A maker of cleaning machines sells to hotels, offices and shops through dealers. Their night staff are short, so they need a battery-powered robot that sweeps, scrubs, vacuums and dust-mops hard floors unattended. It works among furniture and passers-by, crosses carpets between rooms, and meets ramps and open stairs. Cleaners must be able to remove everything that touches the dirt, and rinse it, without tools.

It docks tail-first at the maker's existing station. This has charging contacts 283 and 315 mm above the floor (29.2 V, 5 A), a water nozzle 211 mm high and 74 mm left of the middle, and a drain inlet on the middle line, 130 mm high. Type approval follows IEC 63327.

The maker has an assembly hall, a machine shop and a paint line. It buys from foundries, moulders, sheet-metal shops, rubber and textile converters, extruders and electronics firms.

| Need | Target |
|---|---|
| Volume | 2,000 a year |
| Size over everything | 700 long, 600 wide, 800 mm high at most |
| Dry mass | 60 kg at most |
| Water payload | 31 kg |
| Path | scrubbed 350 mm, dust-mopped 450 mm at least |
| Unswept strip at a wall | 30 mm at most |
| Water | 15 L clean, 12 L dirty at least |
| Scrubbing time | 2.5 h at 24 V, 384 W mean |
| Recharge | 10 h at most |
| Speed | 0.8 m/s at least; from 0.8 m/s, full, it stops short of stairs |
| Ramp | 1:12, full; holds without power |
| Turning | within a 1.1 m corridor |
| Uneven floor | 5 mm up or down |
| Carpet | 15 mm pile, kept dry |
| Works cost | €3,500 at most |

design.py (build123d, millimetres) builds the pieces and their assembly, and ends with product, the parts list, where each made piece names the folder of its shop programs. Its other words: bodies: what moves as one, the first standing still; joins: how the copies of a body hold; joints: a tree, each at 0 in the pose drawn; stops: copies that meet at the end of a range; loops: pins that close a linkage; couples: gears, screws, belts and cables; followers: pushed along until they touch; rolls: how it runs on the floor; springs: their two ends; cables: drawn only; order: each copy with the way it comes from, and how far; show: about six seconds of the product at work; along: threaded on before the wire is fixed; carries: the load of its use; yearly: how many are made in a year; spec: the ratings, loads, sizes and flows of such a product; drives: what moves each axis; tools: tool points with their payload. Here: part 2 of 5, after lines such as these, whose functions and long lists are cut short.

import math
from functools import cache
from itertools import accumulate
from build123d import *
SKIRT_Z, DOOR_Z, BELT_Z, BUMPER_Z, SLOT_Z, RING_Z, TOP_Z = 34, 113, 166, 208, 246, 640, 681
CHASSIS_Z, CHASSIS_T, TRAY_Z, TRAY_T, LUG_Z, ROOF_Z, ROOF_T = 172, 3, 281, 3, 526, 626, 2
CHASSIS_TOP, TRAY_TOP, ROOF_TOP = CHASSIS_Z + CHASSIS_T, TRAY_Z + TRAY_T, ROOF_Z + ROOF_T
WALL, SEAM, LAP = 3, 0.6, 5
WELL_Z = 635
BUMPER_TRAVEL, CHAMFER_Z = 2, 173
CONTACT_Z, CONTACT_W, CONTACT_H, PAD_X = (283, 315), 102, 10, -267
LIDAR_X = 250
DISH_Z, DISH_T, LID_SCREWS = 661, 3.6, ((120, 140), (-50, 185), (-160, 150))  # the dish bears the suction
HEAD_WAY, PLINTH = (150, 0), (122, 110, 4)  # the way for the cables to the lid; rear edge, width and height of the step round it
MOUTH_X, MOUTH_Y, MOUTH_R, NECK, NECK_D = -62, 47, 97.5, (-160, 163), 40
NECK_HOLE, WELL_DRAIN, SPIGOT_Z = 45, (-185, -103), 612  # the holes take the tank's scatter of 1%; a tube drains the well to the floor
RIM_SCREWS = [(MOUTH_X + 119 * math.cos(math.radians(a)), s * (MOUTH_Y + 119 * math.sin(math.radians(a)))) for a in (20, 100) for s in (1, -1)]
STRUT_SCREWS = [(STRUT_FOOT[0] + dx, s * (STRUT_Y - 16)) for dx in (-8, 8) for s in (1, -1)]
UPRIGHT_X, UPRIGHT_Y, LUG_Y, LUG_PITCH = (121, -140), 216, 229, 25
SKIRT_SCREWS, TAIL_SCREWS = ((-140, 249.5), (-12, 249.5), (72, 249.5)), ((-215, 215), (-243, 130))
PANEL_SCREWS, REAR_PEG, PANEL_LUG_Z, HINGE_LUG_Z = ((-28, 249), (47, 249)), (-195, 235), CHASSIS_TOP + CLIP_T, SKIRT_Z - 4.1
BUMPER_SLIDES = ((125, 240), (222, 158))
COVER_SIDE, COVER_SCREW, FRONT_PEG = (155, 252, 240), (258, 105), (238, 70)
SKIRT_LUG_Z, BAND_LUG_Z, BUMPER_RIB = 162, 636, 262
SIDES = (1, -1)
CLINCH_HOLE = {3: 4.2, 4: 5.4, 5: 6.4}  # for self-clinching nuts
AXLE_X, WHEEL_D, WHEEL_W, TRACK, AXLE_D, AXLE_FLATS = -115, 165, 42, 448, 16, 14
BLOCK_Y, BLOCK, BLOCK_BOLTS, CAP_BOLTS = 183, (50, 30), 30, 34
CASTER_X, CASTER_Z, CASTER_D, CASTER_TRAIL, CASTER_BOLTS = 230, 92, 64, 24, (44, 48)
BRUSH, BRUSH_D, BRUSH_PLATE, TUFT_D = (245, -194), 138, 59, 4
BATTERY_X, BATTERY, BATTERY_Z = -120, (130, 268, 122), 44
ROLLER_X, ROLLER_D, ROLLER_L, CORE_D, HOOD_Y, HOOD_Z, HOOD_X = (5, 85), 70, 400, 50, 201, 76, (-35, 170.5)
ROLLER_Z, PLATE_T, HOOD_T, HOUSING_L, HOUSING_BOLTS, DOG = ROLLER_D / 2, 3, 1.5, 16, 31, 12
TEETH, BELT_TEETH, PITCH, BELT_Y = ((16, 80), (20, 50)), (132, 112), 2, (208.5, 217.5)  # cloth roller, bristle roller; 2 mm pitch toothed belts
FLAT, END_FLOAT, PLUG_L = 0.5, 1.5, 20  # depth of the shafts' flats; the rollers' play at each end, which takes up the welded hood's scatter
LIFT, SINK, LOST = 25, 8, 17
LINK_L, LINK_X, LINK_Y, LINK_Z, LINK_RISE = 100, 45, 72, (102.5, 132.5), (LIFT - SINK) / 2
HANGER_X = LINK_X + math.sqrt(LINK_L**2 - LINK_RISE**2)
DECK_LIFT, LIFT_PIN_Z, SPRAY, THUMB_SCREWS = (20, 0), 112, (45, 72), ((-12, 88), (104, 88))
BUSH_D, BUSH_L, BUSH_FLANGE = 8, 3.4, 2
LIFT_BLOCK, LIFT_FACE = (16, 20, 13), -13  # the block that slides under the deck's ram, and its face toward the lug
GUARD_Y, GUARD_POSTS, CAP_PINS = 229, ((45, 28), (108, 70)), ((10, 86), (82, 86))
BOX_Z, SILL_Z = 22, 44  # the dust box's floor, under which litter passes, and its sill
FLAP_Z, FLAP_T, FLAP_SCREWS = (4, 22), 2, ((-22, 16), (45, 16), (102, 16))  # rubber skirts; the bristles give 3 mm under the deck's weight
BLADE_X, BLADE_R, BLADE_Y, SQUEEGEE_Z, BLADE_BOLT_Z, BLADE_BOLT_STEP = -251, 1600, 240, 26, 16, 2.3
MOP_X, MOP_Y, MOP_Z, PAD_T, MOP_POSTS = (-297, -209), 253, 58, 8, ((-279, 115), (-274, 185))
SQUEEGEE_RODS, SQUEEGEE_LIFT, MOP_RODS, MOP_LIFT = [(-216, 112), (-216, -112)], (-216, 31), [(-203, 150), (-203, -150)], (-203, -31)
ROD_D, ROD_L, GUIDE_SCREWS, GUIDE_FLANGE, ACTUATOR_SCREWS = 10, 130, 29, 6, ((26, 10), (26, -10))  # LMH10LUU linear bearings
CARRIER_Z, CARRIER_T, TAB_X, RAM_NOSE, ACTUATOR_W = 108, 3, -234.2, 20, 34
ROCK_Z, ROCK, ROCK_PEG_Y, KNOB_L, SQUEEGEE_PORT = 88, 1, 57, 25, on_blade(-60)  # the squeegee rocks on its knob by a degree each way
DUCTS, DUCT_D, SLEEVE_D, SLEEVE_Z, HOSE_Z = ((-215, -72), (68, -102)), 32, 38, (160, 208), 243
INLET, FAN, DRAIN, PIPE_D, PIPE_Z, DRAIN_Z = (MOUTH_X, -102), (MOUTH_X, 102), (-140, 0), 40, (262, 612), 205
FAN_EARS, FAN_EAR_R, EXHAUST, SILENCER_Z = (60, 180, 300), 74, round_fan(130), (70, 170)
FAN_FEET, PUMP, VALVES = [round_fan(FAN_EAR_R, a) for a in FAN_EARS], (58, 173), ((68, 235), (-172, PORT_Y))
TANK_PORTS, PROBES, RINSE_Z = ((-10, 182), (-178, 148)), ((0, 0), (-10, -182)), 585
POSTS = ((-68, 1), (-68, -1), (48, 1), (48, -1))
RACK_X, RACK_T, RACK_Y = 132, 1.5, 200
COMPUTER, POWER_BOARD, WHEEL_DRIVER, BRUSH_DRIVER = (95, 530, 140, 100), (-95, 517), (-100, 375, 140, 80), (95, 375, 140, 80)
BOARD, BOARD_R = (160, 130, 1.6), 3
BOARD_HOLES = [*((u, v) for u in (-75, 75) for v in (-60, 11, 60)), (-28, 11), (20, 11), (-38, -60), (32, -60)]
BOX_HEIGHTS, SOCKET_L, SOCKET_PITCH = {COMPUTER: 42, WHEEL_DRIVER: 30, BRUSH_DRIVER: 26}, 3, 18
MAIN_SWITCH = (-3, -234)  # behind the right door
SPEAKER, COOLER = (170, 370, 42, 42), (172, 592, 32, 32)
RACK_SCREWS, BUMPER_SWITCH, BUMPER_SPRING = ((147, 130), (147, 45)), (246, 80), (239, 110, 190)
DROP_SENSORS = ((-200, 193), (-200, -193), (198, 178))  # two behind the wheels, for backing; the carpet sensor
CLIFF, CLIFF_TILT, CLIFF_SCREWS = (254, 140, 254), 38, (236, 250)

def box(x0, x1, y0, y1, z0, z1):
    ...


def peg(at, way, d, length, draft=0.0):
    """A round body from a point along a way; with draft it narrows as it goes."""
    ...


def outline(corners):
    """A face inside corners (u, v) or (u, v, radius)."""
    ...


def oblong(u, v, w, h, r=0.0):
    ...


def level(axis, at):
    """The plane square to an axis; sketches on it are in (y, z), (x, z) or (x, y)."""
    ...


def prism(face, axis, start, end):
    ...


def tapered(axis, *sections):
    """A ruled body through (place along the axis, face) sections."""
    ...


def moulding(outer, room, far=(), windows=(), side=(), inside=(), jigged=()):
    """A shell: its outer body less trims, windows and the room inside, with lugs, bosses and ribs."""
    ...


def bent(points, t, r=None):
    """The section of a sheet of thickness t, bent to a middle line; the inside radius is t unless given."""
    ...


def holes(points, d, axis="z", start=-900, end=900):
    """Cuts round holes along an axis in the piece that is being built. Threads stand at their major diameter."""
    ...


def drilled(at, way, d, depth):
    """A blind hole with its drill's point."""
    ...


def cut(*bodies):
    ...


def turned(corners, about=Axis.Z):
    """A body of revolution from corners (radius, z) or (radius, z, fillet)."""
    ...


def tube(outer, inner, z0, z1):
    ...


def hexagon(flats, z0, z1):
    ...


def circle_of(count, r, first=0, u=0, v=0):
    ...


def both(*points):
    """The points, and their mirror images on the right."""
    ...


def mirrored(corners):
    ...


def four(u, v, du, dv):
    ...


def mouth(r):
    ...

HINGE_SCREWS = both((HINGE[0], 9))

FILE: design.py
NECK_GASKET_T = 11  # squeezed to 8 between the tank and the roof


def make_neck_gasket():
    with BuildPart() as part:
        with BuildSketch():
            Circle(NECK_HOLE / 2 + 10)
            Circle(NECK_D / 2 - 0.3, mode=Mode.SUBTRACT)
        extrude(amount=NECK_GASKET_T)
    return part.part


RIDGE_Z, LEDGE_Z = 657, 613


@cache
def tank_rim_form():
    ring = lambda *rows: tapered("z", *((z, mouth(r)) for z, r in rows))
    outer = ring((WELL_Z - 2, 128), (WELL_Z + 3, 127.8)).fuse(ring((600, 108), (RIDGE_Z, 107)), ring((RIDGE_Z - 1, 96.5), (DISH_Z, 96.3)))  # the lid shuts on the inner lip
    spigot = ring((LEDGE_Z - 3, 95.6), (RIDGE_Z + 5, 96.7))
    room = box(-400, 400, -400, 400, 500, WELL_Z).fuse(ring((600, 105.2), (RIDGE_Z - 3, 104.2))).cut(spigot)
    windows = [ring((LEDGE_Z, 93), (RIDGE_Z + 5, 94)), ring((600, 85.8), (620, 86.3)), *(peg((x, y, 630), (0, 0, 1), 4.5, 20) for x, y in RIM_SCREWS)]
    return dict(outer=outer, room=room, windows=windows)


def make_tank_rim():
    return moulding(**tank_rim_form())


FILTER, FILTER_Z, INLET_Z = (178, 126), (545, 646), 631


@cache
def filter_box_form():
    (length, width), (z0, z1) = FILTER, FILTER_Z
    face = lambda dx, dy, w: oblong(MOUTH_X, 0, length - dx - 2 * w, width - dy - 2 * w, 8 - w)
    body = lambda w: tapered("z", (z0 + w, face(20, 6.8, w)), (LEDGE_Z + 3 + w, face(17, 4, w))).fuse(tapered("z", (LEDGE_Z + w, face(1.4, 1.4, w)), (z1 + 2 + w, face(0, 0, w))))
    notch = prism(outline([(MOUTH_X - 18, 618, 6), (MOUTH_X + 18, 618, 6), (MOUTH_X + 19, 670), (MOUTH_X - 19, 670)]), "y", -100, -40)
    slots = [prism(oblong(MOUTH_X + 10 * k, s * 25, 3, 40), "z", z0 - 1, z0 + 4) for k in range(-6, 7) for s in SIDES]
    return dict(outer=body(0), room=body(2), far=[box(-400, 400, -400, 400, z1, 800), notch], windows=slots)


def make_filter_box():
    return moulding(**filter_box_form())


def make_filter_lid():
    (length, width), z = FILTER, FILTER_Z[1]
    with BuildPart() as part:
        with BuildSketch(level("z", z)):
            with Locations((MOUTH_X, 0)):
                RectangleRounded(length, width, 8)
        extrude(amount=2)
        with BuildSketch(level("z", z + 2)):
            add(oblong(MOUTH_X, 0, length - 10, 2))
        with BuildSketch(level("z", z + 8)):
            add(oblong(MOUTH_X, 0, length - 14, 1.6))
        loft(ruled=True)
        with BuildSketch(level("z", z)):
            with Locations((MOUTH_X, 0)):
                with GridLocations(length - 6.5, 0, 2, 1):
                    Rectangle(1.5, 100)
                with GridLocations(100, width - 6.5, 2, 2):
                    Rectangle(40, 1.5)
        extrude(amount=-3)
    return part.part


def make_fill_cap():
    """A soft plug, 4% tight in a neck of the clean tank; the pin hole lets air in."""
    with BuildPart() as part:
        with BuildSketch(Plane.XZ):
            add(outline([(0, 0), (11.2, 0), (11.4, -7), (13.3, -7), (13.5, 0), (20, 0), (20.1, -5), (22, -5), (21.9, 2, 1.5), (0, 2)]))
        revolve(axis=Axis.Z)
        with BuildSketch(level("z", 2)):
            add(oblong(0, 0, 2, 36))
        with BuildSketch(level("z", 7)):
            add(oblong(0, 0, 1.6, 34))
        loft(ruled=True)
        holes([(6, 0)], 1.5)
    return part.part


def make_standpipe():
    with BuildPart() as part:
        with BuildSketch():
            Circle(PIPE_D / 2)
            Circle(PIPE_D / 2 - 2, mode=Mode.SUBTRACT)
        extrude(amount=PIPE_Z[1] - PIPE_Z[0])
    return part.part


def make_drain_pipe():
    with BuildPart() as part:
        with BuildSketch():
            Circle(10)
            Circle(8, mode=Mode.SUBTRACT)
        extrude(amount=40)
    return part.part


SILENCER_D, SILENCER_WALL = 42, 1.9
SILENCER_HOLES = [((-SILENCER_D / 2 * u, -SILENCER_D / 2 * v, z), (u, v, 0), 12, SILENCER_D) for z in (90, 110, 130) for u, v in circle_of(4, 1, 45)[:2]]


def silencer_tube():
    with BuildPart() as part:
        with BuildSketch(level("z", SILENCER_Z[0])):
            Circle(SILENCER_D / 2)
            Circle(SILENCER_D / 2 - SILENCER_WALL, mode=Mode.SUBTRACT)
        extrude(amount=SILENCER_Z[1] - SILENCER_Z[0])
    return part.part


def make_silencer():
    """It hangs under the chassis; the air leaves through its foam liner and these holes, so that no jet strikes the floor."""
    with BuildPart() as part:
        add(silencer_tube())
        cut(*(peg(*hole) for hole in SILENCER_HOLES))
    return part.part


def make_duct_sleeve():
    with BuildPart() as part:
        with BuildSketch(level("z", SLEEVE_Z[0])):
            Circle(SLEEVE_D / 2)
            Circle(SLEEVE_D / 2 - 1.5, mode=Mode.SUBTRACT)
        extrude(amount=SLEEVE_Z[1] - SLEEVE_Z[0])
    return part.part


def make_duct_seal():
    """A boot on the sleeve; its lip wipes the suction tube that slides in it."""
    r = SLEEVE_D / 2
    with BuildPart() as part:
        with BuildSketch(Plane.XZ):
            add(outline([(DUCT_D / 2 - 0.2, -1.5), (r + 2, -1.5), (r + 2, 9), (r - 0.5, 9), (r - 0.5, 0), (DUCT_D / 2 - 0.2, 0)]))
        revolve(axis=Axis.Z)
    return part.part


TUBE_Z = 94


def make_squeegee_tube():
    with BuildPart() as part:
        with BuildSketch(level("z", TUBE_Z)):
            Circle(DUCT_D / 2)
            Circle(DUCT_D / 2 - 1, mode=Mode.SUBTRACT)
        extrude(amount=178 - TUBE_Z)
    return part.part


def make_deck_tube():
    with BuildPart() as part:
        with BuildSketch(level("z", HOOD_Z)):
            Circle(DUCT_D / 2)
            Circle(DUCT_D / 2 - 1, mode=Mode.SUBTRACT)
        extrude(amount=178 - HOOD_Z)
    return part.part


# The frame

BLOCK_HOLES = both(*((AXLE_X + s * BLOCK_BOLTS / 2, BLOCK_Y) for s in SIDES))
POST_FEET = [(x + d * LUG_PITCH, s * (UPRIGHT_Y - 12)) for x, s in POSTS for d in SIDES] + [(MOUTH_X + d * LUG_PITCH, -12) for d in SIDES]
CRADLE_SCREWS = both(*((BATTERY_X + dx, BATTERY[1] / 2 + 14) for dx in (-45, 0, 45)))
CASTER_SCREWS, HANGER_SCREWS = four(CASTER_X - 10, 0, 64, 106), both((HANGER_X, 45))
BRUSH_SCREWS = [(183, BRUSH[1] + s * 12) for s in SIDES]
GUIDE_HOLES = [(x, y + GUIDE_SCREWS / 2 * s) for x, y in SQUEEGEE_RODS + MOP_RODS for s in SIDES]
LIFTS = (DECK_LIFT, SQUEEGEE_LIFT, MOP_LIFT)
UNIT_SCREWS = [(x + dx, y + dy) for x, y in LIFTS for dx, dy in ACTUATOR_SCREWS] + [(x + s * d, y) for (x, y), d in ((INLET, 22), (DRAIN, 14), (PUMP, 22), (VALVES[0], 10), (VALVES[1], 10)) for s in SIDES]
SENSOR_SCREWS = [(x, y + s * 15) for x, y in DROP_SENSORS for s in SIDES]
SWITCH_SCREWS = [(x, y + s * 9) for x, y in both(BUMPER_SWITCH) for s in SIDES]
# Ways for cables and tubes, by length and width
PLUG_WAY, NOSE_WAY, TRAY_WAY, TUBE_WAY = (26, 22), (48, 80), (48, 156), (24, 14)
CLOTH_WAY = (44, 35)  # well inboard of the cloth roller's motor, whose lead follows the deck in one wide bow
CHASSIS_WAYS = {PLUG_WAY: [(0, -40), CLOTH_WAY, (85, 88), (-45, -150)], NOSE_WAY: both((147, 135)), TUBE_WAY: [(27, VALVES[0][1])]}
TRAY_WAYS, WAY_R = [(192, 78), (192, -102)], 6
DROP_WAYS, WELL_WAY = both((-224, 190)), (-166, -180)


def bumper_slot(x, y):
    """The front left slot guides the bumper. The V behind it centres it, and turns a knock on a flank into travel. The right slots only stop it, and take up its scatter."""
    r, travel = BUSH_D / 2, BUMPER_TRAVEL
    if (x, y) != BUMPER_SLIDES[0]:
        return oblong(x - travel / 2, y, BUSH_D + travel, BUSH_D + 0.4 + 2 * travel * (y < 0), r)
    half = travel + r / math.tan(math.radians(22.5))
    return outline([(x + r * math.sqrt(2), y, r), (x - travel - r, y + half, r), (x - travel - r, y - half, r)])


def make_chassis():
    sx, sy, sz = BUMPER_SPRING
    with BuildPart() as part:
        with BuildSketch(level("z", CHASSIS_Z)):
            add(outline(mirrored([(262, 165, 20), (172, 257, 40), (-188, 255, 45), (-244, 196, 30), (-251, 125, 100)])))
        extrude(amount=CHASSIS_T)
        with BuildSketch():
            add([oblong(sx + 31, s * sy, 86, 28, 1.5) for s in SIDES])
        extrude(amount=300, mode=Mode.SUBTRACT)
        for s in SIDES:
            with BuildSketch(level("y", s * sy - 10)):
                add(bent([(sx - 13, CHASSIS_Z + 1.5), (sx - 1.5, CHASSIS_Z + 1.5), (sx - 1.5, sz + 8)], CHASSIS_T))
            extrude(amount=-20)
        holes([(s * sy, sz) for s in SIDES], CLINCH_HOLE[4], "x", sx - 5, sx + 1)
        holes(BLOCK_HOLES, 9)
        holes(POST_FEET + UNIT_SCREWS + BRUSH_SCREWS + GUIDE_HOLES + both(*PANEL_SCREWS), 4.5)
        holes(CASTER_SCREWS + HANGER_SCREWS, 5.5)
        holes(both(*SKIRT_SCREWS, *TAIL_SCREWS), 7.1)
        holes(both(REAR_PEG) + CRADLE_SCREWS + FAN_FEET, CLINCH_HOLE[4])
        holes([MAIN_SWITCH], 19.2)
        holes(SENSOR_SCREWS + SWITCH_SCREWS, 3)
        holes(SQUEEGEE_RODS + MOP_RODS + DROP_WAYS, 12)
        holes([*LIFTS, WELL_WAY], 15)
        holes([*DUCTS, EXHAUST], SLEEVE_D + 0.3)
        with BuildSketch():
            add([oblong(*middle, *size, WAY_R) for size, middles in CHASSIS_WAYS.items() for middle in middles])
        extrude(amount=300, mode=Mode.SUBTRACT)
        with BuildSketch():
            add([bumper_slot(x, y) for x, y in both(*BUMPER_SLIDES)])
        extrude(amount=300, mode=Mode.SUBTRACT)
    return part.part


RIB_X, RIB_Y, RIB_H, RIB_WAYS, RIB_WAY_Z, RIB_TUBE_WAY = 204, 220, 26, (30, 80, -80), 186, (114, 190)


def make_chassis_rib():
    """It carries the caster's load across the nose and back to the axle."""
    with BuildPart() as part:
        with BuildSketch(level("z", CHASSIS_TOP)):
            add(bent([(-100, -RIB_Y), (RIB_X, -RIB_Y), (RIB_X, RIB_Y), (-100, RIB_Y)], 2))
        extrude(amount=RIB_H)
        holes([(y, RIB_WAY_Z) for y in RIB_WAYS], 12, "x", RIB_X - 2, RIB_X + 2)
        holes([RIB_TUBE_WAY], 12, "y", 0, 300)
    return part.part


def make_post():
    """About its web's inner face; the head points to +y."""
    with BuildPart() as part:
        with BuildSketch(level("x", -35)):
            add(bent([(-22, CHASSIS_TOP + 1), (1, CHASSIS_TOP + 1), (1, TRAY_Z - 1), (24, TRAY_Z - 1)], 2))
        extrude(amount=70)
        holes([(s * LUG_PITCH, y) for s in SIDES for y in (-12, LUG_Y - UPRIGHT_Y)], CLINCH_HOLE[4])
        holes([(0, 228)], 30, "y")
    return part.part


def make_upright():
    with BuildPart() as part:
        with BuildSketch(level("x", -31)):
            add(bent([(24, TRAY_TOP + 1), (1, TRAY_TOP + 1), (1, LUG_Z - 1), (24, LUG_Z - 1)], 2))
        extrude(amount=62)
        with BuildSketch(level("z", TRAY_TOP + 10)):
            add(bent([(-36, 15), (-36, 1), (36, 1), (36, 15)], 2))
        extrude(amount=LUG_Z - TRAY_TOP - 20)
        holes([(s * LUG_PITCH, LUG_Y - UPRIGHT_Y) for s in SIDES], CLINCH_HOLE[4], "z", 0, 400)
        holes([(k * LUG_PITCH, LUG_Y - UPRIGHT_Y) for k in (-1, 0, 1)], CLINCH_HOLE[4], "z", 400, 600)
        with BuildSketch(level("y", -1)):
            add([oblong(0, z, 44, 92, 12) for z in (353, 457)])
        extrude(amount=-4, mode=Mode.SUBTRACT)
    return part.part


UPRIGHT_FEET = both(*((x + s * LUG_PITCH, LUG_Y) for x in UPRIGHT_X for s in SIDES))
POST_HEADS = [(x + d * LUG_PITCH, s * LUG_Y) for x, s in POSTS for d in SIDES]
LIDAR_SCREWS, CLIFF_HOLES = four(LIDAR_X - 5, 0, 30, 40), both(*((x, CLIFF[1]) for x in CLIFF_SCREWS))


def make_tray():
    sx, sy, sz = COVER_SIDE
    edge, web, z = sy - 2.6, sy - 2.6 - TRAY_T / 2, TRAY_Z + TRAY_T / 2
    with BuildPart() as part:
        with BuildSketch(level("z", TRAY_Z)):
            add(outline(mirrored([(268, 140, 30), (182, 239, 20), (-182, 239, 20), (-210, 205, 20)])))
        extrude(amount=TRAY_T)
        with BuildSketch(level("x", sx - 9)):
            add([bent([(s * 230, z), (s * web, z), (s * web, sz - 4.5)], TRAY_T, 4) for s in SIDES])
        extrude(amount=18)
        holes([(sx, sz)], CLINCH_HOLE[3], "y", -edge - 1, edge + 1)
        holes(UPRIGHT_FEET + POST_HEADS, 4.5)
        holes(both(COVER_SCREW, FRONT_PEG), CLINCH_HOLE[4])
        holes(LIDAR_SCREWS + CLIFF_HOLES + both(*RACK_SCREWS), 3.4)
        holes([INLET, FAN], 60)
        holes([DRAIN], 40)
        holes([*TANK_PORTS, *PROBES], 28)
        with BuildSketch():
            add([oblong(*middle, *TRAY_WAY, WAY_R) for middle in TRAY_WAYS])
        extrude(amount=300, mode=Mode.SUBTRACT)
    return part.part


WEB_FEET = both((UPRIGHT_X[0] - LUG_PITCH, LUG_Y), (UPRIGHT_X[1] + LUG_PITCH, LUG_Y))
WEB_HEADS, WEB_X, WEB_PITCH = [(x, y - math.copysign(1.5, y)) for x, y in WEB_FEET], sum(UPRIGHT_X) / 2, UPRIGHT_X[0] - UPRIGHT_X[1] - 2 * LUG_PITCH
LAMP_SCREWS, LID_SWITCH = both((-208, 100)), (186, 46)
LID_SWITCH_SCREWS = [(LID_SWITCH[0], LID_SWITCH[1] + dy) for dy in (10, 20)]


def make_side_web():
    """It ties two uprights together and carries the roof."""
    y, length = UPRIGHT_Y + 1, WEB_PITCH + 18
    with BuildPart() as part:
        with BuildSketch(level("x", -length / 2)):
            add(bent([(y + 20, LUG_Z + 1), (y, LUG_Z + 1), (y, ROOF_Z - 1), (y + 17.5, ROOF_Z - 1)], 2))
        extrude(amount=length)
        holes([(s * WEB_PITCH / 2, WEB_FEET[0][1]) for s in SIDES], CLINCH_HOLE[4], "z", 0, 560)
        holes([(s * WEB_PITCH / 2, WEB_HEADS[0][1]) for s in SIDES], CLINCH_HOLE[4], "z", 560, 700)
        holes([(66 * k, (LUG_Z + ROOF_Z) / 2) for k in (-1, 0, 1)], 46, "y")
    return part.part


def make_roof():
    ears = [corner for x, y in WEB_HEADS[::2] for corner in ((x + 16, 212, 4), (x + 9, 235.5, 5), (x - 9, 235.5, 5), (x - 16, 212, 4))]
    with BuildPart() as part:
        with BuildSketch(level("z", ROOF_Z)):
            add(outline(mirrored([(197, 80, 15), (160, 110, 15), (160, 212, 25), *ears, (-215, 212, 55)])))
        extrude(amount=ROOF_T)
        with BuildSketch(level("z", 600)):
            add(mouth(MOUTH_R))
        extrude(amount=100, mode=Mode.SUBTRACT)
        with BuildSketch(level("z", 600)):
            add([face for face in (oblong(98, 0, 52, 270, 12), *(oblong(35, s * 178, 100, 44, 12) for s in SIDES))])
        extrude(amount=100, mode=Mode.SUBTRACT)
        holes(both(NECK), NECK_HOLE + 3)
        holes([WELL_DRAIN], 14)
        holes(WEB_HEADS, 4.5)
        holes(RIM_SCREWS + STRUT_SCREWS + HINGE_SCREWS, CLINCH_HOLE[4])
        holes(both(*RACK_SCREWS), 3.4)
        holes(LAMP_SCREWS + LID_SWITCH_SCREWS, CLINCH_HOLE[3])
        holes([HEAD_WAY], 26)
    return part.part


BOX_SCREWS = [p for size in BOX_HEIGHTS for p in four(*size)]
BOARD_SCREWS = [(POWER_BOARD[0] + u, POWER_BOARD[1] + v) for u, v in BOARD_HOLES]


def make_rack():
    """The boards' plate; it walls the dry bay off from the tanks."""
    x, y = RACK_X + RACK_T / 2, RACK_Y - RACK_T / 2
    with BuildPart() as part:
        for s in SIDES:
            with BuildSketch(level("y", s * 25)):
                add(bent([(RACK_X + 25, TRAY_TOP + 0.75), (x, TRAY_TOP + 0.75), (x, ROOF_Z - 0.75), (RACK_X + 25, ROOF_Z - 0.75)], RACK_T))
            extrude(amount=-120 * s)
        with BuildSketch(level("x", RACK_X)):
            with Locations((0, (TRAY_TOP + ROOF_Z) / 2)):
                Rectangle(380, ROOF_Z - TRAY_TOP - 16)
        extrude(amount=RACK_T)
        for s, (u, v, du, dv), d in ((-1, SPEAKER, 42), (1, COOLER, 36)):
            with BuildSketch(level("z", v - dv / 2 - 5)):
                add(bent([(x, s * 180), (x, s * y), (u + du / 2 + 5, s * y)], RACK_T))
            extrude(amount=dv + 10)
            holes([(u, v)], d, "y", s * 190, s * 210)
            holes(four(u, v, du, dv), CLINCH_HOLE[3], "y", s * 190, s * 210)
        holes(BOX_SCREWS + BOARD_SCREWS, CLINCH_HOLE[3], "x", RACK_X - 1, RACK_X + 3)
        holes(both(*RACK_SCREWS), CLINCH_HOLE[3])
        with BuildSketch(level("x", RACK_X - 1)):
            add([oblong(u, v, du - 20, dv - 10, 10) for u, v, du, dv in BOX_HEIGHTS])
        extrude(amount=4, mode=Mode.SUBTRACT)  # the cases close these
    return part.part


def make_battery_cradle():
    (length, width, _), z = BATTERY, BATTERY_Z - 1
    y, x = width / 2 + 2, length / 2 + 1.5
    with BuildPart() as part:
        with BuildSketch(level("x", BATTERY_X - 58)):
            add(bent([(-y - 21, CHASSIS_Z - 1), (-y, CHASSIS_Z - 1), (-y, z), (y, z), (y, CHASSIS_Z - 1), (y + 21, CHASSIS_Z - 1)], 2))
        extrude(amount=116)
        with BuildSketch(level("y", -50)):
            add(bent([(BATTERY_X - x, z + 22), (BATTERY_X - x, z), (BATTERY_X + x, z), (BATTERY_X + x, z + 22)], 2))
        extrude(amount=-100)
        holes(CRADLE_SCREWS, 4.5)
        with BuildSketch(level("y", -200)):
            with Locations((BATTERY_X, 108)):
                RectangleRounded(70, 76, 12)
        extrude(amount=-400, mode=Mode.SUBTRACT)
        with BuildSketch():
            add([oblong(BATTERY_X, s * 60, 70, 80, 12) for s in SIDES])
        extrude(amount=60, mode=Mode.SUBTRACT)
    return part.part


def make_battery_pad():
    with BuildPart() as part:
        with BuildSketch():
            RectangleRounded(96, 24, 4)
        extrude(amount=8)
    return part.part


def make_axle_block():
    """About the wheel's axis. The slot is 0.3 shallower than the shaft's flats, so that the cap clamps them."""
    (length, width), top, low = BLOCK, CHASSIS_Z - WHEEL_D / 2, 0.3 - AXLE_FLATS / 2
    with BuildPart() as part:
        with BuildSketch(level("z", low)):
            Rectangle(length, width)
        extrude(amount=top - low)
        with BuildSketch(Plane.XZ):
            Rectangle(AXLE_D + 0.2, AXLE_FLATS)
        extrude(amount=width, both=True, mode=Mode.SUBTRACT)
        holes([(s * BLOCK_BOLTS / 2, 0) for s in SIDES], 8, "z", top - 20, top)
        holes([(s * CAP_BOLTS / 2, 0) for s in SIDES], 6, "z", low, low + 15)
        cut(*(drilled((s * BLOCK_BOLTS / 2, 0, top), (0, 0, -1), 6.8, 24) for s in SIDES), *(drilled((s * CAP_BOLTS / 2, 0, low), (0, 0, 1), 5, 18) for s in SIDES))
    return part.part


def make_axle_cap():
    with BuildPart() as part:
        with BuildSketch(level("z", -6)):
            RectangleRounded(*BLOCK, 3)
        extrude(amount=6)
        holes([(s * CAP_BOLTS / 2, 0) for s in SIDES], 6.6)
    return part.part

def make_caster_bracket():
    with BuildPart() as part:
        with BuildSketch(level("x", CASTER_X - 50)):
            add(bent([(-63, CHASSIS_Z - 1.5), (-38.5, CHASSIS_Z - 1.5), (-38.5, CASTER_Z + 1.5), (38.5, CASTER_Z + 1.5), (38.5, CHASSIS_Z - 1.5), (63, CHASSIS_Z - 1.5)], 3))
        extrude(amount=80)
        holes(CASTER_SCREWS + four(CASTER_X, 0, *CASTER_BOLTS), CLINCH_HOLE[5])
    return part.part


BRUSH_BOLTS = circle_of(4, 15.5, 45, *BRUSH)


def make_brush_bracket():
    x, y = BRUSH
    with BuildPart() as part:
        with BuildSketch(level("y", y - 21)):
            add(bent([(174, CHASSIS_Z - 1.5), (198.5, CHASSIS_Z - 1.5), (198.5, BRUSH_PLATE + 1.5), (x + 21, BRUSH_PLATE + 1.5)], 3))
        extrude(amount=-42)
        holes(BRUSH_SCREWS, CLINCH_HOLE[4])
        holes(BRUSH_BOLTS, 3.4)
        holes([BRUSH], 12.4)
    return part.part


def make_brush_dog():
    """From 12 mm hexagon bar; z = 0 is its upper end."""
    with BuildPart() as part:
        with BuildSketch(level("z", -32)):
            RegularPolygon(DOG / 2, 6, major_radius=False)
        extrude(amount=32)
        cut(drilled((0, 0, 0), (0, 0, -1), 6, 18))
        holes([(0, -7)], 3, "y", 0, 10)
    return part.part


BUSH = [(2.25, 0), (BUSH_D / 2 - 0.3, 0), (BUSH_D / 2, 0.3), (BUSH_D / 2, BUSH_L), (6.5, BUSH_L), (6.5, BUSH_L + BUSH_FLANGE), (2.25, BUSH_L + BUSH_FLANGE)]
DOCK_WHEEL = [(3.2, 0), (5.9, 0), (6.1, 12.6), (22, 12.6), (22.2, 1), (25, 1), (24.8, 15.6, 2), (3.05, 15.6)]
HOUSING = [(9, 0), (20, 0), (20, HOUSING_L), (11.4, HOUSING_L), (11, HOUSING_L - 0.4), (11, HOUSING_L - 14), (9, HOUSING_L - 14)]
PLUG = [(6.1, 0), (22.9, 0), (23.45, 0.6), (23.45, PLUG_L), (10.1, PLUG_L), (6.1, PLUG_L - 4)]  # the countersink leads the dog in


def make_pivot_bush():
    with BuildPart() as part:
        with BuildSketch(Plane.XZ):
            add(outline(BUSH))
        revolve(axis=Axis.Z)
    return part.part


def make_dock_roller():
    with BuildPart() as part:
        with BuildSketch(Plane.XZ):
            add(outline(DOCK_WHEEL))
        revolve(axis=Axis.Z)
    return part.part


def make_charging_strip():
    with BuildPart() as part:
        with BuildSketch():
            RectangleRounded(CONTACT_W, CONTACT_H, 2)
        extrude(amount=2)
        holes([(s * 38, 0) for s in SIDES], 4)
    return part.part


# The roller deck


def pitch_r(teeth):
    return teeth * PITCH / (2 * math.pi)


def motor_z(k):
    """The height of a roller's motor, from its belt's length."""
    (small, large), length = map(pitch_r, TEETH[k]), BELT_TEETH[k] * PITCH
    b = length - math.pi * (small + large)
    return ROLLER_Z + (b + math.sqrt(b * b - 8 * (large - small) ** 2)) / 4


HOOD_TOP, PLATE_Y = HOOD_Z + HOOD_T, HOOD_Y + PLATE_T
HOUSING_SCREWS = [p for x in ROLLER_X for p in circle_of(3, HOUSING_BOLTS / 2, 90, x, ROLLER_Z)]
MOTOR_SCREWS = [p for k, x in enumerate(ROLLER_X) for p in four(x, motor_z(k), 31, 31)]  # NEMA 17


def make_deck_hood():
    x0, x1, z = HOOD_X[0] + HOOD_T / 2, HOOD_X[1] - HOOD_T / 2, HOOD_Z + HOOD_T / 2
    with BuildPart() as part:
        with BuildSketch(level("y", -HOOD_Y)):
            add(bent([(x0, 14), (x0, z), (x1, z), (x1, BOX_Z - HOOD_T / 2), (145, BOX_Z - HOOD_T / 2)], HOOD_T))
        extrude(amount=-2 * HOOD_Y)
        holes([DUCTS[1]], DUCT_D + 0.2)
    return part.part


def make_drive_plate():
    with BuildPart() as part:
        with BuildSketch(level("y", HOOD_Y)):
            add(outline([(-30, 11, 4), (118, 11, 4), (140, BOX_Z - 3, 4), (172, BOX_Z - 3, 4), (172, 84, 4), (116, 84, 4), (116, 139, 5), (-30, 139, 5)]))
        extrude(amount=-PLATE_T)
        holes([(x, ROLLER_Z) for x in ROLLER_X], 18, "y")
        holes(HOUSING_SCREWS, 4.5, "y")
        holes([SPRAY], 8.2, "y")
        holes(FLAP_SCREWS, 3, "y")
        holes(GUARD_POSTS, CLINCH_HOLE[4], "y")
        holes([(LINK_X, z) for z in LINK_Z], 7, "y")  # for the key to the links' screws
        with BuildSketch(Plane.XZ):
            add([oblong(x, motor_z(k), 22.5, 25.5, 11.25) for k, x in enumerate(ROLLER_X)])
        extrude(amount=-300, mode=Mode.SUBTRACT)
        with BuildSketch(Plane.XZ):
            add([oblong(x, z, 3.4, 6.4, 1.7) for x, z in MOTOR_SCREWS])
        extrude(amount=-300, mode=Mode.SUBTRACT)  # slots tension the belts
    return part.part


def make_belt_guard():
    y, edge = GUARD_Y + 0.75, PLATE_Y + FLAP_T + 0.5
    with BuildPart() as part:
        with BuildSketch(level("z", 12)):
            add(bent([(-29.25, edge), (-29.25, y), (115.25, y), (115.25, edge)], HOOD_T))
        extrude(amount=122)
        with BuildSketch(level("x", -25)):
            add(bent([(y, 70), (y, 138.25), (edge, 138.25)], HOOD_T))
        extrude(amount=136)
        with BuildSketch(level("x", 30)):
            add(bent([(y, 70), (y, 7.75), (edge, 7.75)], HOOD_T))
        extrude(amount=81)
        holes(GUARD_POSTS, 4.5, "y")
        holes([SPRAY], 14.5, "y")
    return part.part


def make_idle_rail():
    with BuildPart() as part:
        with BuildSketch(level("y", -PLATE_Y)):
            with Locations((71, 85.5)):
                RectangleRounded(202, 22, 3)
        extrude(amount=-PLATE_T)
        holes(THUMB_SCREWS + CAP_PINS, CLINCH_HOLE[4], "y")
    return part.part


def make_end_cap():
    with BuildPart() as part:
        with BuildSketch(level("y", -PLATE_Y - PLATE_T)):
            add(outline([(-30, 11, 5), (109, 11, 5), (121, 40, 5), (121, 95.5, 5), (-30, 95.5, 5)]))
        extrude(amount=-PLATE_T)
        holes([(x, ROLLER_Z) for x in ROLLER_X], 18, "y")
        holes([*HOUSING_SCREWS, *THUMB_SCREWS], 4.5, "y")
        holes(CAP_PINS, 6.2, "y")
        holes(FLAP_SCREWS, 3, "y")
    return part.part


def make_side_flap():
    """A rubber skirt, which keeps the suction and the water under the hood; its sketch is the deck's side view."""
    with BuildPart() as part:
        with BuildSketch():
            with Locations((40.5, sum(FLAP_Z) / 2)):
                RectangleRounded(135, FLAP_Z[1] - FLAP_Z[0], 2)
        extrude(amount=FLAP_T)
        holes(FLAP_SCREWS, 3.4)
    return part.part


def make_partition():
    with BuildPart() as part:
        with BuildSketch(level("x", 102)):
            with Locations((HOOD_Y, HOOD_Z)):
                Rectangle(2 * HOOD_Y - 1, 9, align=Align.MAX)
        extrude(amount=HOOD_T)
    return part.part


SPRAY_Y, SPRAY_HOLES = (-190, 236), [80 * k for k in range(-2, 3)]


def make_spray_bar():
    x, z = SPRAY
    with BuildPart() as part:
        with BuildSketch(level("y", SPRAY_Y[1])):
            with Locations(SPRAY):
                Circle(4)
                Circle(2, mode=Mode.SUBTRACT)
        extrude(amount=SPRAY_Y[1] - SPRAY_Y[0])
        holes([SPRAY], 5, "y", SPRAY_Y[0], SPRAY_Y[0] + 8)
        cut(drilled((x, SPRAY_Y[0], z), (0, 1, 0), 4.2, 9.8))
        holes([(x, y) for y in SPRAY_HOLES], 1, "z", 0, z)
    return part.part


def make_saddle():
    y = LINK_Y - 1.5
    with BuildPart() as part:
        with BuildSketch(level("x", LINK_X - 11)):
            add(bent([(-y, LINK_Z[1] + 8), (-y, HOOD_TOP + 1.5), (y, HOOD_TOP + 1.5), (y, LINK_Z[1] + 8)], 3, 4))
        extrude(amount=22)
        holes([(LINK_X, z) for z in LINK_Z], 4.2, "y")
    return part.part


def make_hanger():
    y, low = LINK_Y - 1.5, LINK_Z[0] + LINK_RISE - 7.5
    with BuildPart() as part:
        with BuildSketch(level("x", HANGER_X - 13)):
            add(bent([(-y, low), (-y, CHASSIS_Z - 1.5), (y, CHASSIS_Z - 1.5), (y, low)], 3, 4))
        extrude(amount=26)
        holes([(HANGER_X, z + LINK_RISE) for z in LINK_Z], 4.2, "y")
        holes(HANGER_SCREWS, CLINCH_HOLE[5])
    return part.part


def make_link():
    with BuildPart() as part:
        with BuildSketch():
            SlotCenterToCenter(LINK_L, 15)
            with GridLocations(LINK_L, 0, 2, 1):
                Circle(BUSH_D / 2 + 0.1, mode=Mode.SUBTRACT)
        extrude(amount=3)
    return part.part


def make_lift_lug():
    """The lift block's bush runs in this slot, which takes up the links' arc."""
    x, y = DECK_LIFT[0], LIFT_FACE - BUSH_L / 2
    with BuildPart() as part:
        with BuildSketch(level("x", x - 11)):
            add(bent([(y - 26.5, HOOD_TOP + 1.5), (y, HOOD_TOP + 1.5), (y, LIFT_PIN_Z + 12)], 3, 4))
        extrude(amount=21)
        with BuildSketch(level("y", y - 5)):
            add(oblong(x + 0.4, LIFT_PIN_Z, BUSH_D + 3, BUSH_D + 0.2, BUSH_D / 2 + 0.1))
        extrude(amount=-10, mode=Mode.SUBTRACT)
    return part.part


def make_lift_block():
    """It slides on the shoulder screw in the ram's end, so that the deck lies on the floor by its own weight."""
    width, depth, height = LIFT_BLOCK
    with BuildPart() as part:
        with BuildSketch(level("z", -height / 2)):
            with Locations((0, LIFT_FACE + depth / 2)):
                Rectangle(width, depth)
        extrude(amount=height)
        holes([(0, 0)], 8.1)
        holes([(0, 0)], 4, "y", LIFT_FACE, 0)
    return part.part


def make_bearing_housing():
    with BuildPart() as part:
        with BuildSketch(Plane.XZ):
            add(outline(HOUSING))
        revolve(axis=Axis.Z)
        holes(circle_of(3, HOUSING_BOLTS / 2, 90), 4)
    return part.part


def shaft_profile(length):
    """z = 0 is the hexagon's shoulder, on the inner ring; the clip's groove lies beyond both bearings."""
    return [(0, 0), (4, 0), (4, 14), (3.5, 14), (3.5, 14.95), (4, 14.95), (4, length - 0.5), (3.5, length), (0, length)]


SHAFT_L, DOG_L, SHAFT_FLAT_L, DOG_NOSE = (41, 17), 18, 10, 3


def roller_shaft(length):
    with BuildPart() as part:
        with BuildSketch(level("z", -DOG_L)):
            RegularPolygon(DOG / 2, 6, major_radius=False)
        extrude(amount=DOG_L)
        with BuildSketch(Plane.XZ):
            add(outline([(7 - DOG_NOSE, -DOG_L), (8, -DOG_L), (8, DOG_NOSE + 1 - DOG_L)]))
        revolve(axis=Axis.Z, mode=Mode.SUBTRACT)  # the nose finds the roller's socket
        with BuildSketch(Plane.XZ):
            add(outline(shaft_profile(length)))
        revolve(axis=Axis.Z)
    return part.part


def make_drive_shaft():
    with BuildPart() as part:
        add(roller_shaft(SHAFT_L[0]))
        with BuildSketch(level("z", SHAFT_L[0])):
            with Locations((0, 5 - FLAT)):
                Rectangle(10, 2)
        extrude(amount=-SHAFT_FLAT_L, mode=Mode.SUBTRACT)  # for the pulley's set screw
    return part.part


def make_idle_shaft():
    return roller_shaft(SHAFT_L[1])


WASHER_T, PLUG_SEAT_D = 0.6, 47
PLUG_Y = HOOD_Y - HOUSING_L - WASHER_T - END_FLOAT - PLUG_L  # the left plugs' inner faces
PLUG_DEPTH = (ROLLER_L - PLATE_T) / 2 - PLUG_Y


def make_roller_core():
    """The plugs are glued in against the counterbores' shoulders."""
    with BuildPart() as part:
        with BuildSketch(level("z", -ROLLER_L / 2)):
            Circle(CORE_D / 2)
            Circle(CORE_D / 2 - 2, mode=Mode.SUBTRACT)
        extrude(amount=ROLLER_L)
        for s in SIDES:
            holes([(0, 0)], PLUG_SEAT_D, "z", s * ROLLER_L / 2, s * (ROLLER_L / 2 - PLUG_DEPTH))
    return part.part


def make_roller_plug():
    with BuildPart() as part:
        with BuildSketch(Plane.XZ):
            add(outline(PLUG))
        revolve(axis=Axis.Z)
        with BuildSketch(level("z", -1)):
            RegularPolygon((DOG + 0.3) / 2, 6, major_radius=False)
        extrude(amount=22, mode=Mode.SUBTRACT)
    return part.part


@cache
def dust_box_form():
    x0, x1, z0, z1 = 127, 168, BOX_Z, 73.5
    body = lambda w: tapered("z", (z0 + w, oblong((x0 + x1) / 2, -2.5, x1 - x0 - 2.4 - 2 * w, 403.6 - 2 * w, 4 - w)), (z1 + 2 + w, oblong((x0 + x1) / 2, -2.5, x1 - x0 - 2 * w, 406 - 2 * w, 4 - w)))
    grip = prism(oblong(147, -228, 30, 50, 5), "z", z1 - 2, z1 + 1)
    sill = prism(outline([(-192, SILL_Z, 5), (192, SILL_Z, 5), (193, 120), (-193, 120)]), "x", 60, 140)
    return dict(outer=body(0).fuse(grip), room=body(2), far=[box(-400, 400, -400, 400, z1, 200), sill], windows=[peg((147, -236, 60), (0, 0, 1), 20, 20)])


def make_dust_box():
    return moulding(**dust_box_form())


# Mop and squeegee

BLADE_CENTRE, BLADE_SPAN = Vector(BLADE_X + BLADE_R, 0, 0), math.degrees(math.asin(BLADE_Y / BLADE_R))
BLADE_BOLTS = [(k + 0.5) * BLADE_BOLT_STEP for k in range(-4, 4)]
BLADE, STRIP = (9.2, 2, 0, 23), (11.2, 1.5, 10, 22)  # from the channel's middle, thickness, lower and upper edge
NOTCH, NOTCHES = (4, 6), [k * BLADE_BOLT_STEP / 2 for k in range(-7, 8)]
CUFF_Z, SPACER = SQUEEGEE_Z + 14, (7, 4.3, 12)  # the top of the suction spigot; the spacers on the bolts, between the walls


def along_blade(corners, span=BLADE_SPAN):
    """A section (behind the channel's middle, z) swept along the squeegee's arc."""
    face = Plane.XZ * outline([(-BLADE_R - u, z) for u, z in corners])
    return Solid.revolve(face.rotate(Axis.Z, -span), 2 * span, Axis.Z).moved(Pos(BLADE_CENTRE))


def across_blade(angle, u, z):
    """A place on the arc, and the way to the rear there."""
    way = Vector(-math.cos(math.radians(angle)), math.sin(math.radians(angle)), 0)
    return BLADE_CENTRE + way * (BLADE_R + u) + Vector(0, 0, z), way


def bolt_holes(d):
    return [peg(*across_blade(a, -20, BLADE_BOLT_Z), d, 40) for a in BLADE_BOLTS]


TOWER_X, TOWER_TOP = (TAB_X - KNOB_L + 1.6, TAB_X - 1.6), ROCK_Z + 9  # the middles of the two walls that hang on the knob
TOWER_HOLES = [((TAB_X, 0, ROCK_Z), (-1, 0, 0), 8.2, KNOB_L), ((TAB_X, ROCK_PEG_Y, ROCK_Z), (-1, 0, 0), 9, 4)]


def squeegee_blank():
    top, (x, y), (rear, front) = SQUEEGEE_Z, SQUEEGEE_PORT, TOWER_X
    wall = lambda u, v, du, dv: tapered("z", (top, oblong(u, v, du + 1.3, dv + 1.3)), (TOWER_TOP, oblong(u, v, du, dv)))
    with BuildPart() as part:
        add(along_blade([(-8.9, 9), (8.9, 9), (9.2, top - 3), (13, top - 3), (13, top), (-13, top), (-13, top - 3), (-9.2, top - 3)]))
        with BuildSketch(level("z", top - 3)):
            add(oblong((rear + front) / 2, ROCK_PEG_Y / 2 - 3, KNOB_L + 3, ROCK_PEG_Y + 32, 3))
            with Locations((x, y)):
                Circle(DUCT_D / 2 + 1)
        extrude(amount=3)
        channel = along_blade([(-6.2, 8), (6.2, 8), (5.95, top - 3), (-5.95, top - 3)])
        ends = [Plane(at, x_dir=way, z_dir=(0, 0, 1)) for at, way in (across_blade(s * BLADE_SPAN, 0, 0) for s in SIDES)]
        cut(channel.cut(*(end * tapered("z", (7, oblong(0, 0, 30, 6.2)), (top - 2, oblong(0, 0, 30, 6.8))) for end in ends)), *(end * tapered("z", (7, oblong(0, 0, 30, 0.7)), (top - 3, oblong(0, 0, 30, 0.1))) for end in ends))
        add(turned([(DUCT_D / 2 - 2.6, top), (DUCT_D / 2 + 0.15, top), (DUCT_D / 2, CUFF_Z), (DUCT_D / 2 - 2.4, CUFF_Z)]).moved(Pos(x, y)))
        add([wall(front, ROCK_PEG_Y / 2 - 3, 2.4, ROCK_PEG_Y + 26), wall(rear, 0, 2.4, 32), wall((rear + front) / 2, -12, front - rear, 2)])
        add(tapered("z", (top, oblong(front - 11, 40, 22, 3.3)), (ROCK_Z, oblong(front - 1.5, 40, 3, 2.1))))
        with BuildSketch(level("z", top - 4)):
            with Locations((x, y)):
                RectangleRounded(10, 25, 3)
        extrude(amount=5, mode=Mode.SUBTRACT)
    return part.part


def make_squeegee_body():
    with BuildPart() as part:
        add(squeegee_blank())
        cut(*bolt_holes(4.5), *(peg(*hole) for hole in TOWER_HOLES))
    return part.part


def make_squeegee_carrier():
    """It slides on two rods and carries the suction tube; the squeegee hangs behind its tab."""
    (x, y), (dx, dy), (mx, my) = SQUEEGEE_RODS[0], DUCTS[0], MOP_LIFT
    z, tab = CARRIER_Z + CARRIER_T / 2, TAB_X + CARRIER_T / 2
    notch = [(x + 14, my - 10), (mx - 8, my - 8, 3), (mx - 8, my + 8, 3), (x + 14, my + 10)]
    with BuildPart() as part:
        with BuildSketch(level("z", CARRIER_Z)):
            add(outline([(x - 10, -y - 9, 4), (x + 14, -y - 9, 4), *notch, (x + 14, y + 9, 4), (x - 10, y + 9, 4)]))
            with Locations((dx, dy)):
                Circle(DUCT_D / 2 + 3.5)
        extrude(amount=CARRIER_T)
        with BuildSketch(level("y", -42)):
            add(bent([(x - 9, z), (tab, z), (tab, ROCK_Z - 10)], CARRIER_T, 4))
        extrude(amount=-(ROCK_PEG_Y + 53))
        holes(SQUEEGEE_RODS, 5.5)
        holes([SQUEEGEE_LIFT], 8.5)
        holes([DUCTS[0]], DUCT_D + 0.2)
        holes([(0, ROCK_Z)], 6, "x")
        holes([(ROCK_PEG_Y, ROCK_Z)], 4, "x")
    return part.part


def arc_strip(size, s, notches=(), hole=4.5):
    u, t, z0, z1 = size
    with BuildPart() as part:
        add(along_blade([(s * u, z0), (s * (u + t), z0), (s * (u + t), z1), (s * u, z1)]))
        cut(*bolt_holes(hole), *(Plane(at, x_dir=way, z_dir=(0, 0, 1)) * box(-20, 20, -NOTCH[0] / 2, NOTCH[0] / 2, -1, NOTCH[1]) for at, way in (across_blade(a, 0, 0) for a in notches)))
    return part.part


def make_front_blade():
    return arc_strip(BLADE, -1, NOTCHES)


def make_rear_blade():
    return arc_strip(BLADE, 1)


def make_front_strip():
    return arc_strip(STRIP, -1, hole=CLINCH_HOLE[4])


def make_rear_strip():
    return arc_strip(STRIP, 1)


def mop_plan(w):
    x0, x1 = MOP_X
    return oblong((x0 + x1) / 2, 0, x1 - x0 - 2 * w, 2 * (MOP_Y - w), 26 - w)


def mop_body(w):
    body = Solid.extrude_taper(Pos(0, 0, 4 - w) * mop_plan(w), Vector(0, 0, MOP_Z - 4), 1.5)
    return body.fillet(12 - w, body.edges().group_by(Axis.Z)[-1])


@cache
def mop_hood_form():
    way = lambda g: outline([(-272 - g, -95 - g, 6), (-150, -95 - g), (-150, 74 + g), (-272 - g, 74 + g, 6)])  # for the squeegee's tower and cuff
    windows = [tapered("z", (22, way(0)), (MOP_Z + 10, way(0.9))), *(peg((x, y, 50), (0, 0, 1), 4.5, 30) for x, y in both(*MOP_POSTS))]
    return dict(outer=mop_body(0), room=mop_body(WALL), far=[box(-400, 0, -400, 400, -50, PAD_T + 2)], windows=windows)


def make_mop_hood():
    return moulding(**mop_hood_form())


MOP_BAR_X = -193


def make_mop_bar():
    """It slides on two rods. The hood goes into its fingers' slots from behind, and two thumb screws clamp it."""
    (x, y), (px, py), (_, my) = MOP_RODS[0], MOP_POSTS[0], MOP_LIFT
    web, z = MOP_BAR_X + CARRIER_T / 2, MOP_Z + CARRIER_T / 2
    fork = [(px - 8, py + 12, 3), (px - 8, py + 3.5), (px - 5, py + 2.25), (px + 2.25, py + 2.25, 2.2), (px + 2.25, py - 2.25, 2.2), (px - 5, py - 2.25), (px - 8, py - 3.5), (px - 8, py - 12, 3)]
    finger = [(x + 4, py - 12), (x + 4, y + 12), (x - 10, y + 12, 4), (x - 22, py + 12, 10), *fork]
    with BuildPart() as part:
        with BuildSketch(level("x", MOP_BAR_X)):
            with Locations((0, MOP_Z - 19)):
                Rectangle(2 * y + 24, 22)
        extrude(amount=CARRIER_T)
        for y0, y1, reach in ((py - 12, y + 12, x + 2), (-y - 12, 12 - py, x + 2), (my - 10, my + 10, x - 10)):
            with BuildSketch(level("y", y0)):
                add(bent([(web, MOP_Z - 12), (web, z), (reach, z)], CARRIER_T))
            extrude(amount=y0 - y1)
        with BuildSketch(level("z", MOP_Z)):
            add([outline([(u, s * v, *r) for u, v, *r in finger]) for s in SIDES])
        extrude(amount=CARRIER_T)
        holes(MOP_RODS, 5.5)
        holes([MOP_LIFT], 8.5)
    return part.part


def pad_face(w):
    """The mop runs all round the squeegee."""
    disc = lambda r: Pos(BLADE_CENTRE) * Face(Wire.make_circle(r))
    return mop_plan(w) - ((mop_plan(5.5) & disc(BLADE_R + 21)) - disc(BLADE_R - 21))


def make_pad_carrier():
    with BuildPart() as part:
        with BuildSketch(level("z", PAD_T)):
            add(pad_face(0.5))
        extrude(amount=2)
        holes(both(*MOP_POSTS), 4.5)
    return part.part


def make_mop_pad():
    with BuildPart() as part:
        with BuildSketch():
            add(pad_face(-2))
        extrude(amount=PAD_T)
        holes(both(*MOP_POSTS), 10)
    return part.part


def make_power_board():
    with BuildPart() as part:
        with BuildSketch():
            RectangleRounded(*BOARD[:2], BOARD_R)
        extrude(amount=BOARD[2])
        holes(BOARD_HOLES, 3.2)
    return part.part


def spring(outer, wire, length):
    with BuildPart() as part:
        with BuildSketch():
            Circle(outer / 2)
            Circle(outer / 2 - wire, mode=Mode.SUBTRACT)
        extrude(amount=length)
    return part.part


BUMPER_COIL, FLAP_COIL = (10, 0.9, BUMPER_RIB + 0.05 - BUMPER_SPRING[0]), (6, 0.5, TOP_Z - 2.5 - DISH_Z - DISH_T)
SQUEEGEE_COIL = (12, 1, LOST + RAM_NOSE)  # 17 N at work; with its weight the squeegee presses with 30 N


def make_bumper_spring():
    return spring(*BUMPER_COIL)


def make_squeegee_spring():
    return spring(*SQUEEGEE_COIL)


def make_handle_spring():
    return spring(*FLAP_COIL)


# Standard parts

HEADS = {"ISO7380": {3: (5.7, 1.65), 4: (7.6, 2.2), 5: (9.5, 2.75)}, "ISO4762": {4: (7, 4), 6: (10, 6), 8: (13, 8)}, "TAPPING": {2.9: (5.5, 2.4), 4.2: (8, 3.5)}}
KEYS = {2.9: 2, 3: 2, 4: 2.5, 4.2: 3, 5: 3, 6: 5, 8: 6}


@cache
def screw(kind, d, length):
    (across, high), r = HEADS[kind][d], d / 2
    tip = [(0, -length), (0.2 * r, -length), (r, 0.8 * d - length)] if kind == "TAPPING" else [(0, -length), (0.76 * r, -length), (r, 0.12 * d - length)]
    top = [(across / 2, 0.9 * high), (0.45 * across, high)] if kind == "ISO4762" else [(across / 2, 0.15 * high), (0.42 * across, 0.6 * high), (0.25 * across, high)]
    with BuildPart() as part:
        add(turned([*tip, (r, 0), (across / 2, 0), *top, (0, high)]))
        cut(hexagon(KEYS[d], 0.4 * high, high))
    return part.part


@cache
def set_screw(d, length):
    with BuildPart() as part:
        add(turned([(0, -length), (0.38 * d, -length), (d / 2, 0.12 * d - length), (d / 2, 0), (0, 0)]))
        cut(hexagon(d / 2, -0.39 * length, 0))
    return part.part


@cache
def nut(d, flats, high):
    with BuildPart() as part:
        add(hexagon(flats, 0, high))
        holes([(0, 0)], d)
    return part.part


@cache
def lock_nut():
    """ISO 10511 M4, with a nylon insert."""
    return unit([hexagon(7, 0, 3.2), round_bar(6.4, 3.2, 5)], [round_bar(4, -1, 6)])


@cache
def clinch_nut(d):
    return unit([round_bar({3: 6.3, 4: 7.9, 5: 8.7}[d], 0, 1.5 if d == 3 else 2), round_bar(CLINCH_HOLE[d], -0.9, 0)], [round_bar(d, -1, 3)])


def make_clip_nut():
    """A sprung U with an M4 barrel; it opens toward +x."""
    return unit([box(-7.8, 5, -6, 6, 0, WALL + 1.2), round_bar(6, WALL + 1.2, WALL + 4.8)], [box(-7.2, 6, -7, 7, 0.63, WALL + 0.57), round_bar(4, 2, 9), round_bar(5, -1, 2)])


@cache
def ring(outer, inner, high):
    with BuildPart() as part:
        add(tube(outer, inner, 0, high) if inner else peg((0, 0, 0), (0, 0, 1), outer, high))
    return part.part


@cache
def e_clip(groove, outer, t):
    with BuildPart() as part:
        add(tube(outer, groove, 0, t))
        cut(box(0, outer, -0.42 * groove, 0.42 * groove, -1, 2))
    return part.part


def unit(bodies, hollows=()):
    """A bought unit, to its outside sizes."""
    with BuildPart() as part:
        add(list(bodies))
        if hollows:
            cut(*hollows)
    return part.part


def upright_pegs(points, d, z0, z1):
    return [peg((x, y, z0), (0, 0, 1), d, z1 - z0) for x, y in points]


def round_bar(d, z0, z1):
    return peg((0, 0, z0), (0, 0, 1), d, z1 - z0)


# Bought units. The hub motor is built along its axis, z being the distance from the robot's middle.

WHEEL_Y, AXLE_GLAND_Y = (TRACK / 2 - WHEEL_W / 2, TRACK / 2 + WHEEL_W / 2), BLOCK_Y - 11


def make_hub_stator():
    y0, y1 = WHEEL_Y
    flats = [box(-10, 10, s * AXLE_FLATS / 2, s * 10, 150, y0 - 3) for s in SIDES]
    return unit([round_bar(AXLE_D, BLOCK_Y - 17, y1 - 4), round_bar(112, y0 + 5.1, y1 - 8.1)], [*flats, round_bar(9, 150, AXLE_GLAND_Y)])


def make_hub_rotor():
    y0, y1 = WHEEL_Y
    shell = turned([(8.05, y0), (68, y0), (68, y1), (60, y1), (58, y1 - 1.5), (22, y1 - 1.5), (20, y1), (0, y1), (0, y1 - 3.5), (8.05, y1 - 3.5), (8.05, y1 - 8), (57, y1 - 8), (57, y0 + 5), (8.05, y0 + 5)])
    return unit([shell])


def make_tyre():
    (y0, y1), r = WHEEL_Y, WHEEL_D / 2
    grooves = [corner for y in (y0 + 14, y1 - 14) for corner in ((r, y - 1.5), (r - 2, y - 1), (r - 2, y + 1), (r, y + 1.5))]
    return unit([turned([(68, y0), (r, y0, 6), *grooves, (r, y1, 6), (68, y1)])])


def make_caster_plate():
    z = CASTER_Z
    return unit([prism(oblong(0, 0, 60, 64, 6), "z", z - 3, z), round_bar(12, z - 13, z - 3), round_bar(22, z - 16, z - 13)], upright_pegs(four(0, 0, *CASTER_BOLTS), 5.5, 0, 100))


def make_caster_fork():
    z, x, r = CASTER_Z, -CASTER_TRAIL, CASTER_D / 2
    leg = outline([(-14, z - 10), (x - 12, r - 9, 8), (x + 6, r - 9, 8), (14, z - 22), (14, z - 10)])
    return unit([tube(44, 12.1, z - 12.9, z - 3.1), *(prism(leg, "y", s * 13.5, s * 16) for s in SIDES), peg((x, -16, r), (0, 1, 0), 8, 32)])


def make_caster_wheel():
    r = CASTER_D / 2
    return unit([turned([(4.05, -13.3), (9, -13.3), (11, -10), (22, -10), (23, -12.5), (r, -12.5, 5), (r, 12.5, 5), (23, 12.5), (22, 10), (11, 10), (9, 13.3), (4.05, 13.3)])])


def make_brush_motor():
    hollows = [round_bar(6.1, -10, 6), round_bar(20, 6, 12), *upright_pegs(circle_of(4, 15.5, 45), 3, 0, 7)]
    return unit([round_bar(37, 0, 28), round_bar(35, 28, 75), round_bar(12, -6, 0)], hollows)


def make_brush_shaft():
    return unit([round_bar(5.98, -23, 7), round_bar(19, 6.1, 11.9)], [box(-4, 4, 2.5, 4, -24, -9)])


def tuft(z, knee, tip):
    """A tuft of bristles from the hub down to a knee and on to its tip, each as (radius, z); it is one solid."""
    with BuildPart() as part:
        with BuildLine() as path:
            FilletPolyline((24, 0, z), (knee[0], 0, knee[1]), (tip[0], 0, tip[1]), radius=12)
        with BuildSketch(Plane(path.line @ 0, z_dir=path.line % 0)):
            Circle(TUFT_D / 2)
        sweep(path=path.line)
    return part.part


def make_side_brush():
    """The lower tufts reach 5 mm below the floor when free, and lie bent on it."""
    r, low = BRUSH_D / 2, TUFT_D / 2
    rows = ((tuft(24, (58, low), (r, low)), 0), (tuft(29, (50, 19), (r - 1, 7)), 6))
    tufts = [one.rotate(Axis.Z, first + 12 * k) for one, first in rows for k in range(30)]
    return unit([turned([(0, 17), (22, 17), (30, 20), (30, 31), (12, 36), (12, 42), (0, 42)]), *tufts], [hexagon(DOG + 0.3, 23, 50)])


def make_roller_motor():
    return unit([prism(outline([(a * 21, b * 21, 5) for a, b in ((-1, -1), (1, -1), (1, 1), (-1, 1))]), "z", -100, 0), round_bar(22, 0, 2)], [round_bar(5.1, -12, 3), round_bar(23, -88, -12), *upright_pegs(four(0, 0, 31, 31), 3, -7, 0)])


def make_roller_rotor():
    return unit([round_bar(5, -13, 26), round_bar(22, -87.9, -12.1)], [box(-3, 3, 2.5 - FLAT, 3, 10, 27)])


PULLEY_Y, PULLEY_SCREW = BELT_Y[0] - 1, 15


def pulley_hub(bore):
    return bore / 2 + 4.5


def pulley(teeth, bore):
    r, hub = pitch_r(teeth) - 0.25, pulley_hub(bore)
    gaps = upright_pegs(circle_of(teeth, r - 0.15), 1.1, 0.8, 11)
    return unit([round_bar(2 * r, 0, 11), round_bar(2 * r + 3, 0, 0.8), round_bar(2 * hub, 11, 19)], [*gaps, round_bar(bore, -1, 20), peg((0, 0, PULLEY_SCREW), (0, 1, 0), 3, 20)])


def belt(k):
    with BuildPart() as part:
        for grow, mode in ((0.75, Mode.ADD), (-0.23, Mode.SUBTRACT)):
            (small, large), span = (pitch_r(n) + grow for n in TEETH[k]), motor_z(k) - ROLLER_Z
            lean = math.asin((large - small) / span)
            flanks = outline([(s * r * math.cos(lean), z + r * math.sin(lean)) for s, r, z in ((1, large, 0), (1, small, span), (-1, small, span), (-1, large, 0))])
            add([prism(flanks, "y", *BELT_Y), *(peg((0, BELT_Y[0], z), (0, 1, 0), 2 * r, BELT_Y[1] - BELT_Y[0]) for r, z in ((large, 0), (small, span)))], mode=mode)
    return part.part


def make_cloth_sleeve():
    return unit([tube(ROLLER_D, CORE_D + 0.1, -ROLLER_L / 2, ROLLER_L / 2)])


def make_bristle_sleeve():
    row = outline([(26, -1.5), (ROLLER_D / 2 - 0.1, -2.2), (ROLLER_D / 2 - 0.1, 2.2), (26, 1.5)])
    rows = [prism(row, "z", z, z + ROLLER_L / 2).rotate(Axis.Z, 36 * k + 18 * (z == 0)) for z in (-ROLLER_L / 2, 0) for k in range(10)]
    return unit([tube(CORE_D + 4, CORE_D + 0.1, -ROLLER_L / 2, ROLLER_L / 2), *rows])


def make_thumb_screw():
    return unit([round_bar(4, -8, 0), round_bar(8, 0, 5), round_bar(14, 5, 13)], upright_pegs(circle_of(12, 7.4), 2, 5, 13))


def shoulder_screw(d, length, thread):
    return unit([round_bar(4, -thread, 0), round_bar(d, 0, length), round_bar(d + 4, length, length + 0.75 * d)], [hexagon(3, length + 1.5, length + d)])


def make_flat_thumb_screw():
    return unit([round_bar(4, -14, 0), round_bar(16, 0, 3.5)], upright_pegs(circle_of(16, 8.4), 1.6, 0, 4))


def float_screw(carried):
    """ISO 7379; its shoulder is longer than what it carries by the tool's lost motion."""
    length = LOST + carried
    return unit([round_bar(6, -11, 0), round_bar(7.98, 0, length), round_bar(13, length, length + 5.5)], [hexagon(4, length + 2.2, length + 6)])


def make_squeegee_knob():
    return unit([round_bar(6, -8, 0), round_bar(7.98, 0, KNOB_L), round_bar(18, KNOB_L, KNOB_L + 11)], upright_pegs(circle_of(12, 9.6), 3, KNOB_L + 2, KNOB_L + 12))


def make_cap_pin():
    return unit([turned([(0, -6), (2, -6), (2, 0), (3, 0), (3, 16), (1.2, 22), (0, 22)])], [hexagon(1.5, 19, 23)])


def make_guide_bush():
    """LMH10LUU; its bore is drawn with the balls' play."""
    flange = round_bar(40, 0, GUIDE_FLANGE) & box(-12.5, 12.5, -20, 20, 0, GUIDE_FLANGE)
    return unit([flange, round_bar(19, 0, 55)], [round_bar(ROD_D + 0.06, -1, 56), *upright_pegs([(0, s * GUIDE_SCREWS / 2) for s in SIDES], 4.5, -1, 7)])


def make_guide_rod():
    return unit([turned([(2.5, 0), (ROD_D / 2, 0), (ROD_D / 2, ROD_L - 1), (ROD_D / 2 - 1, ROD_L), (0, ROD_L), (0, 12), (2.5, 12)])])


ROD_TOP, DECK_RAM_Z, SQUEEGEE_RAM_Z, MOP_RAM_Z = 232, LIFT_PIN_Z + LIFT_BLOCK[2] / 2 + LOST, CARRIER_Z + CARRIER_T + LOST, MOP_Z + CARRIER_T + LOST
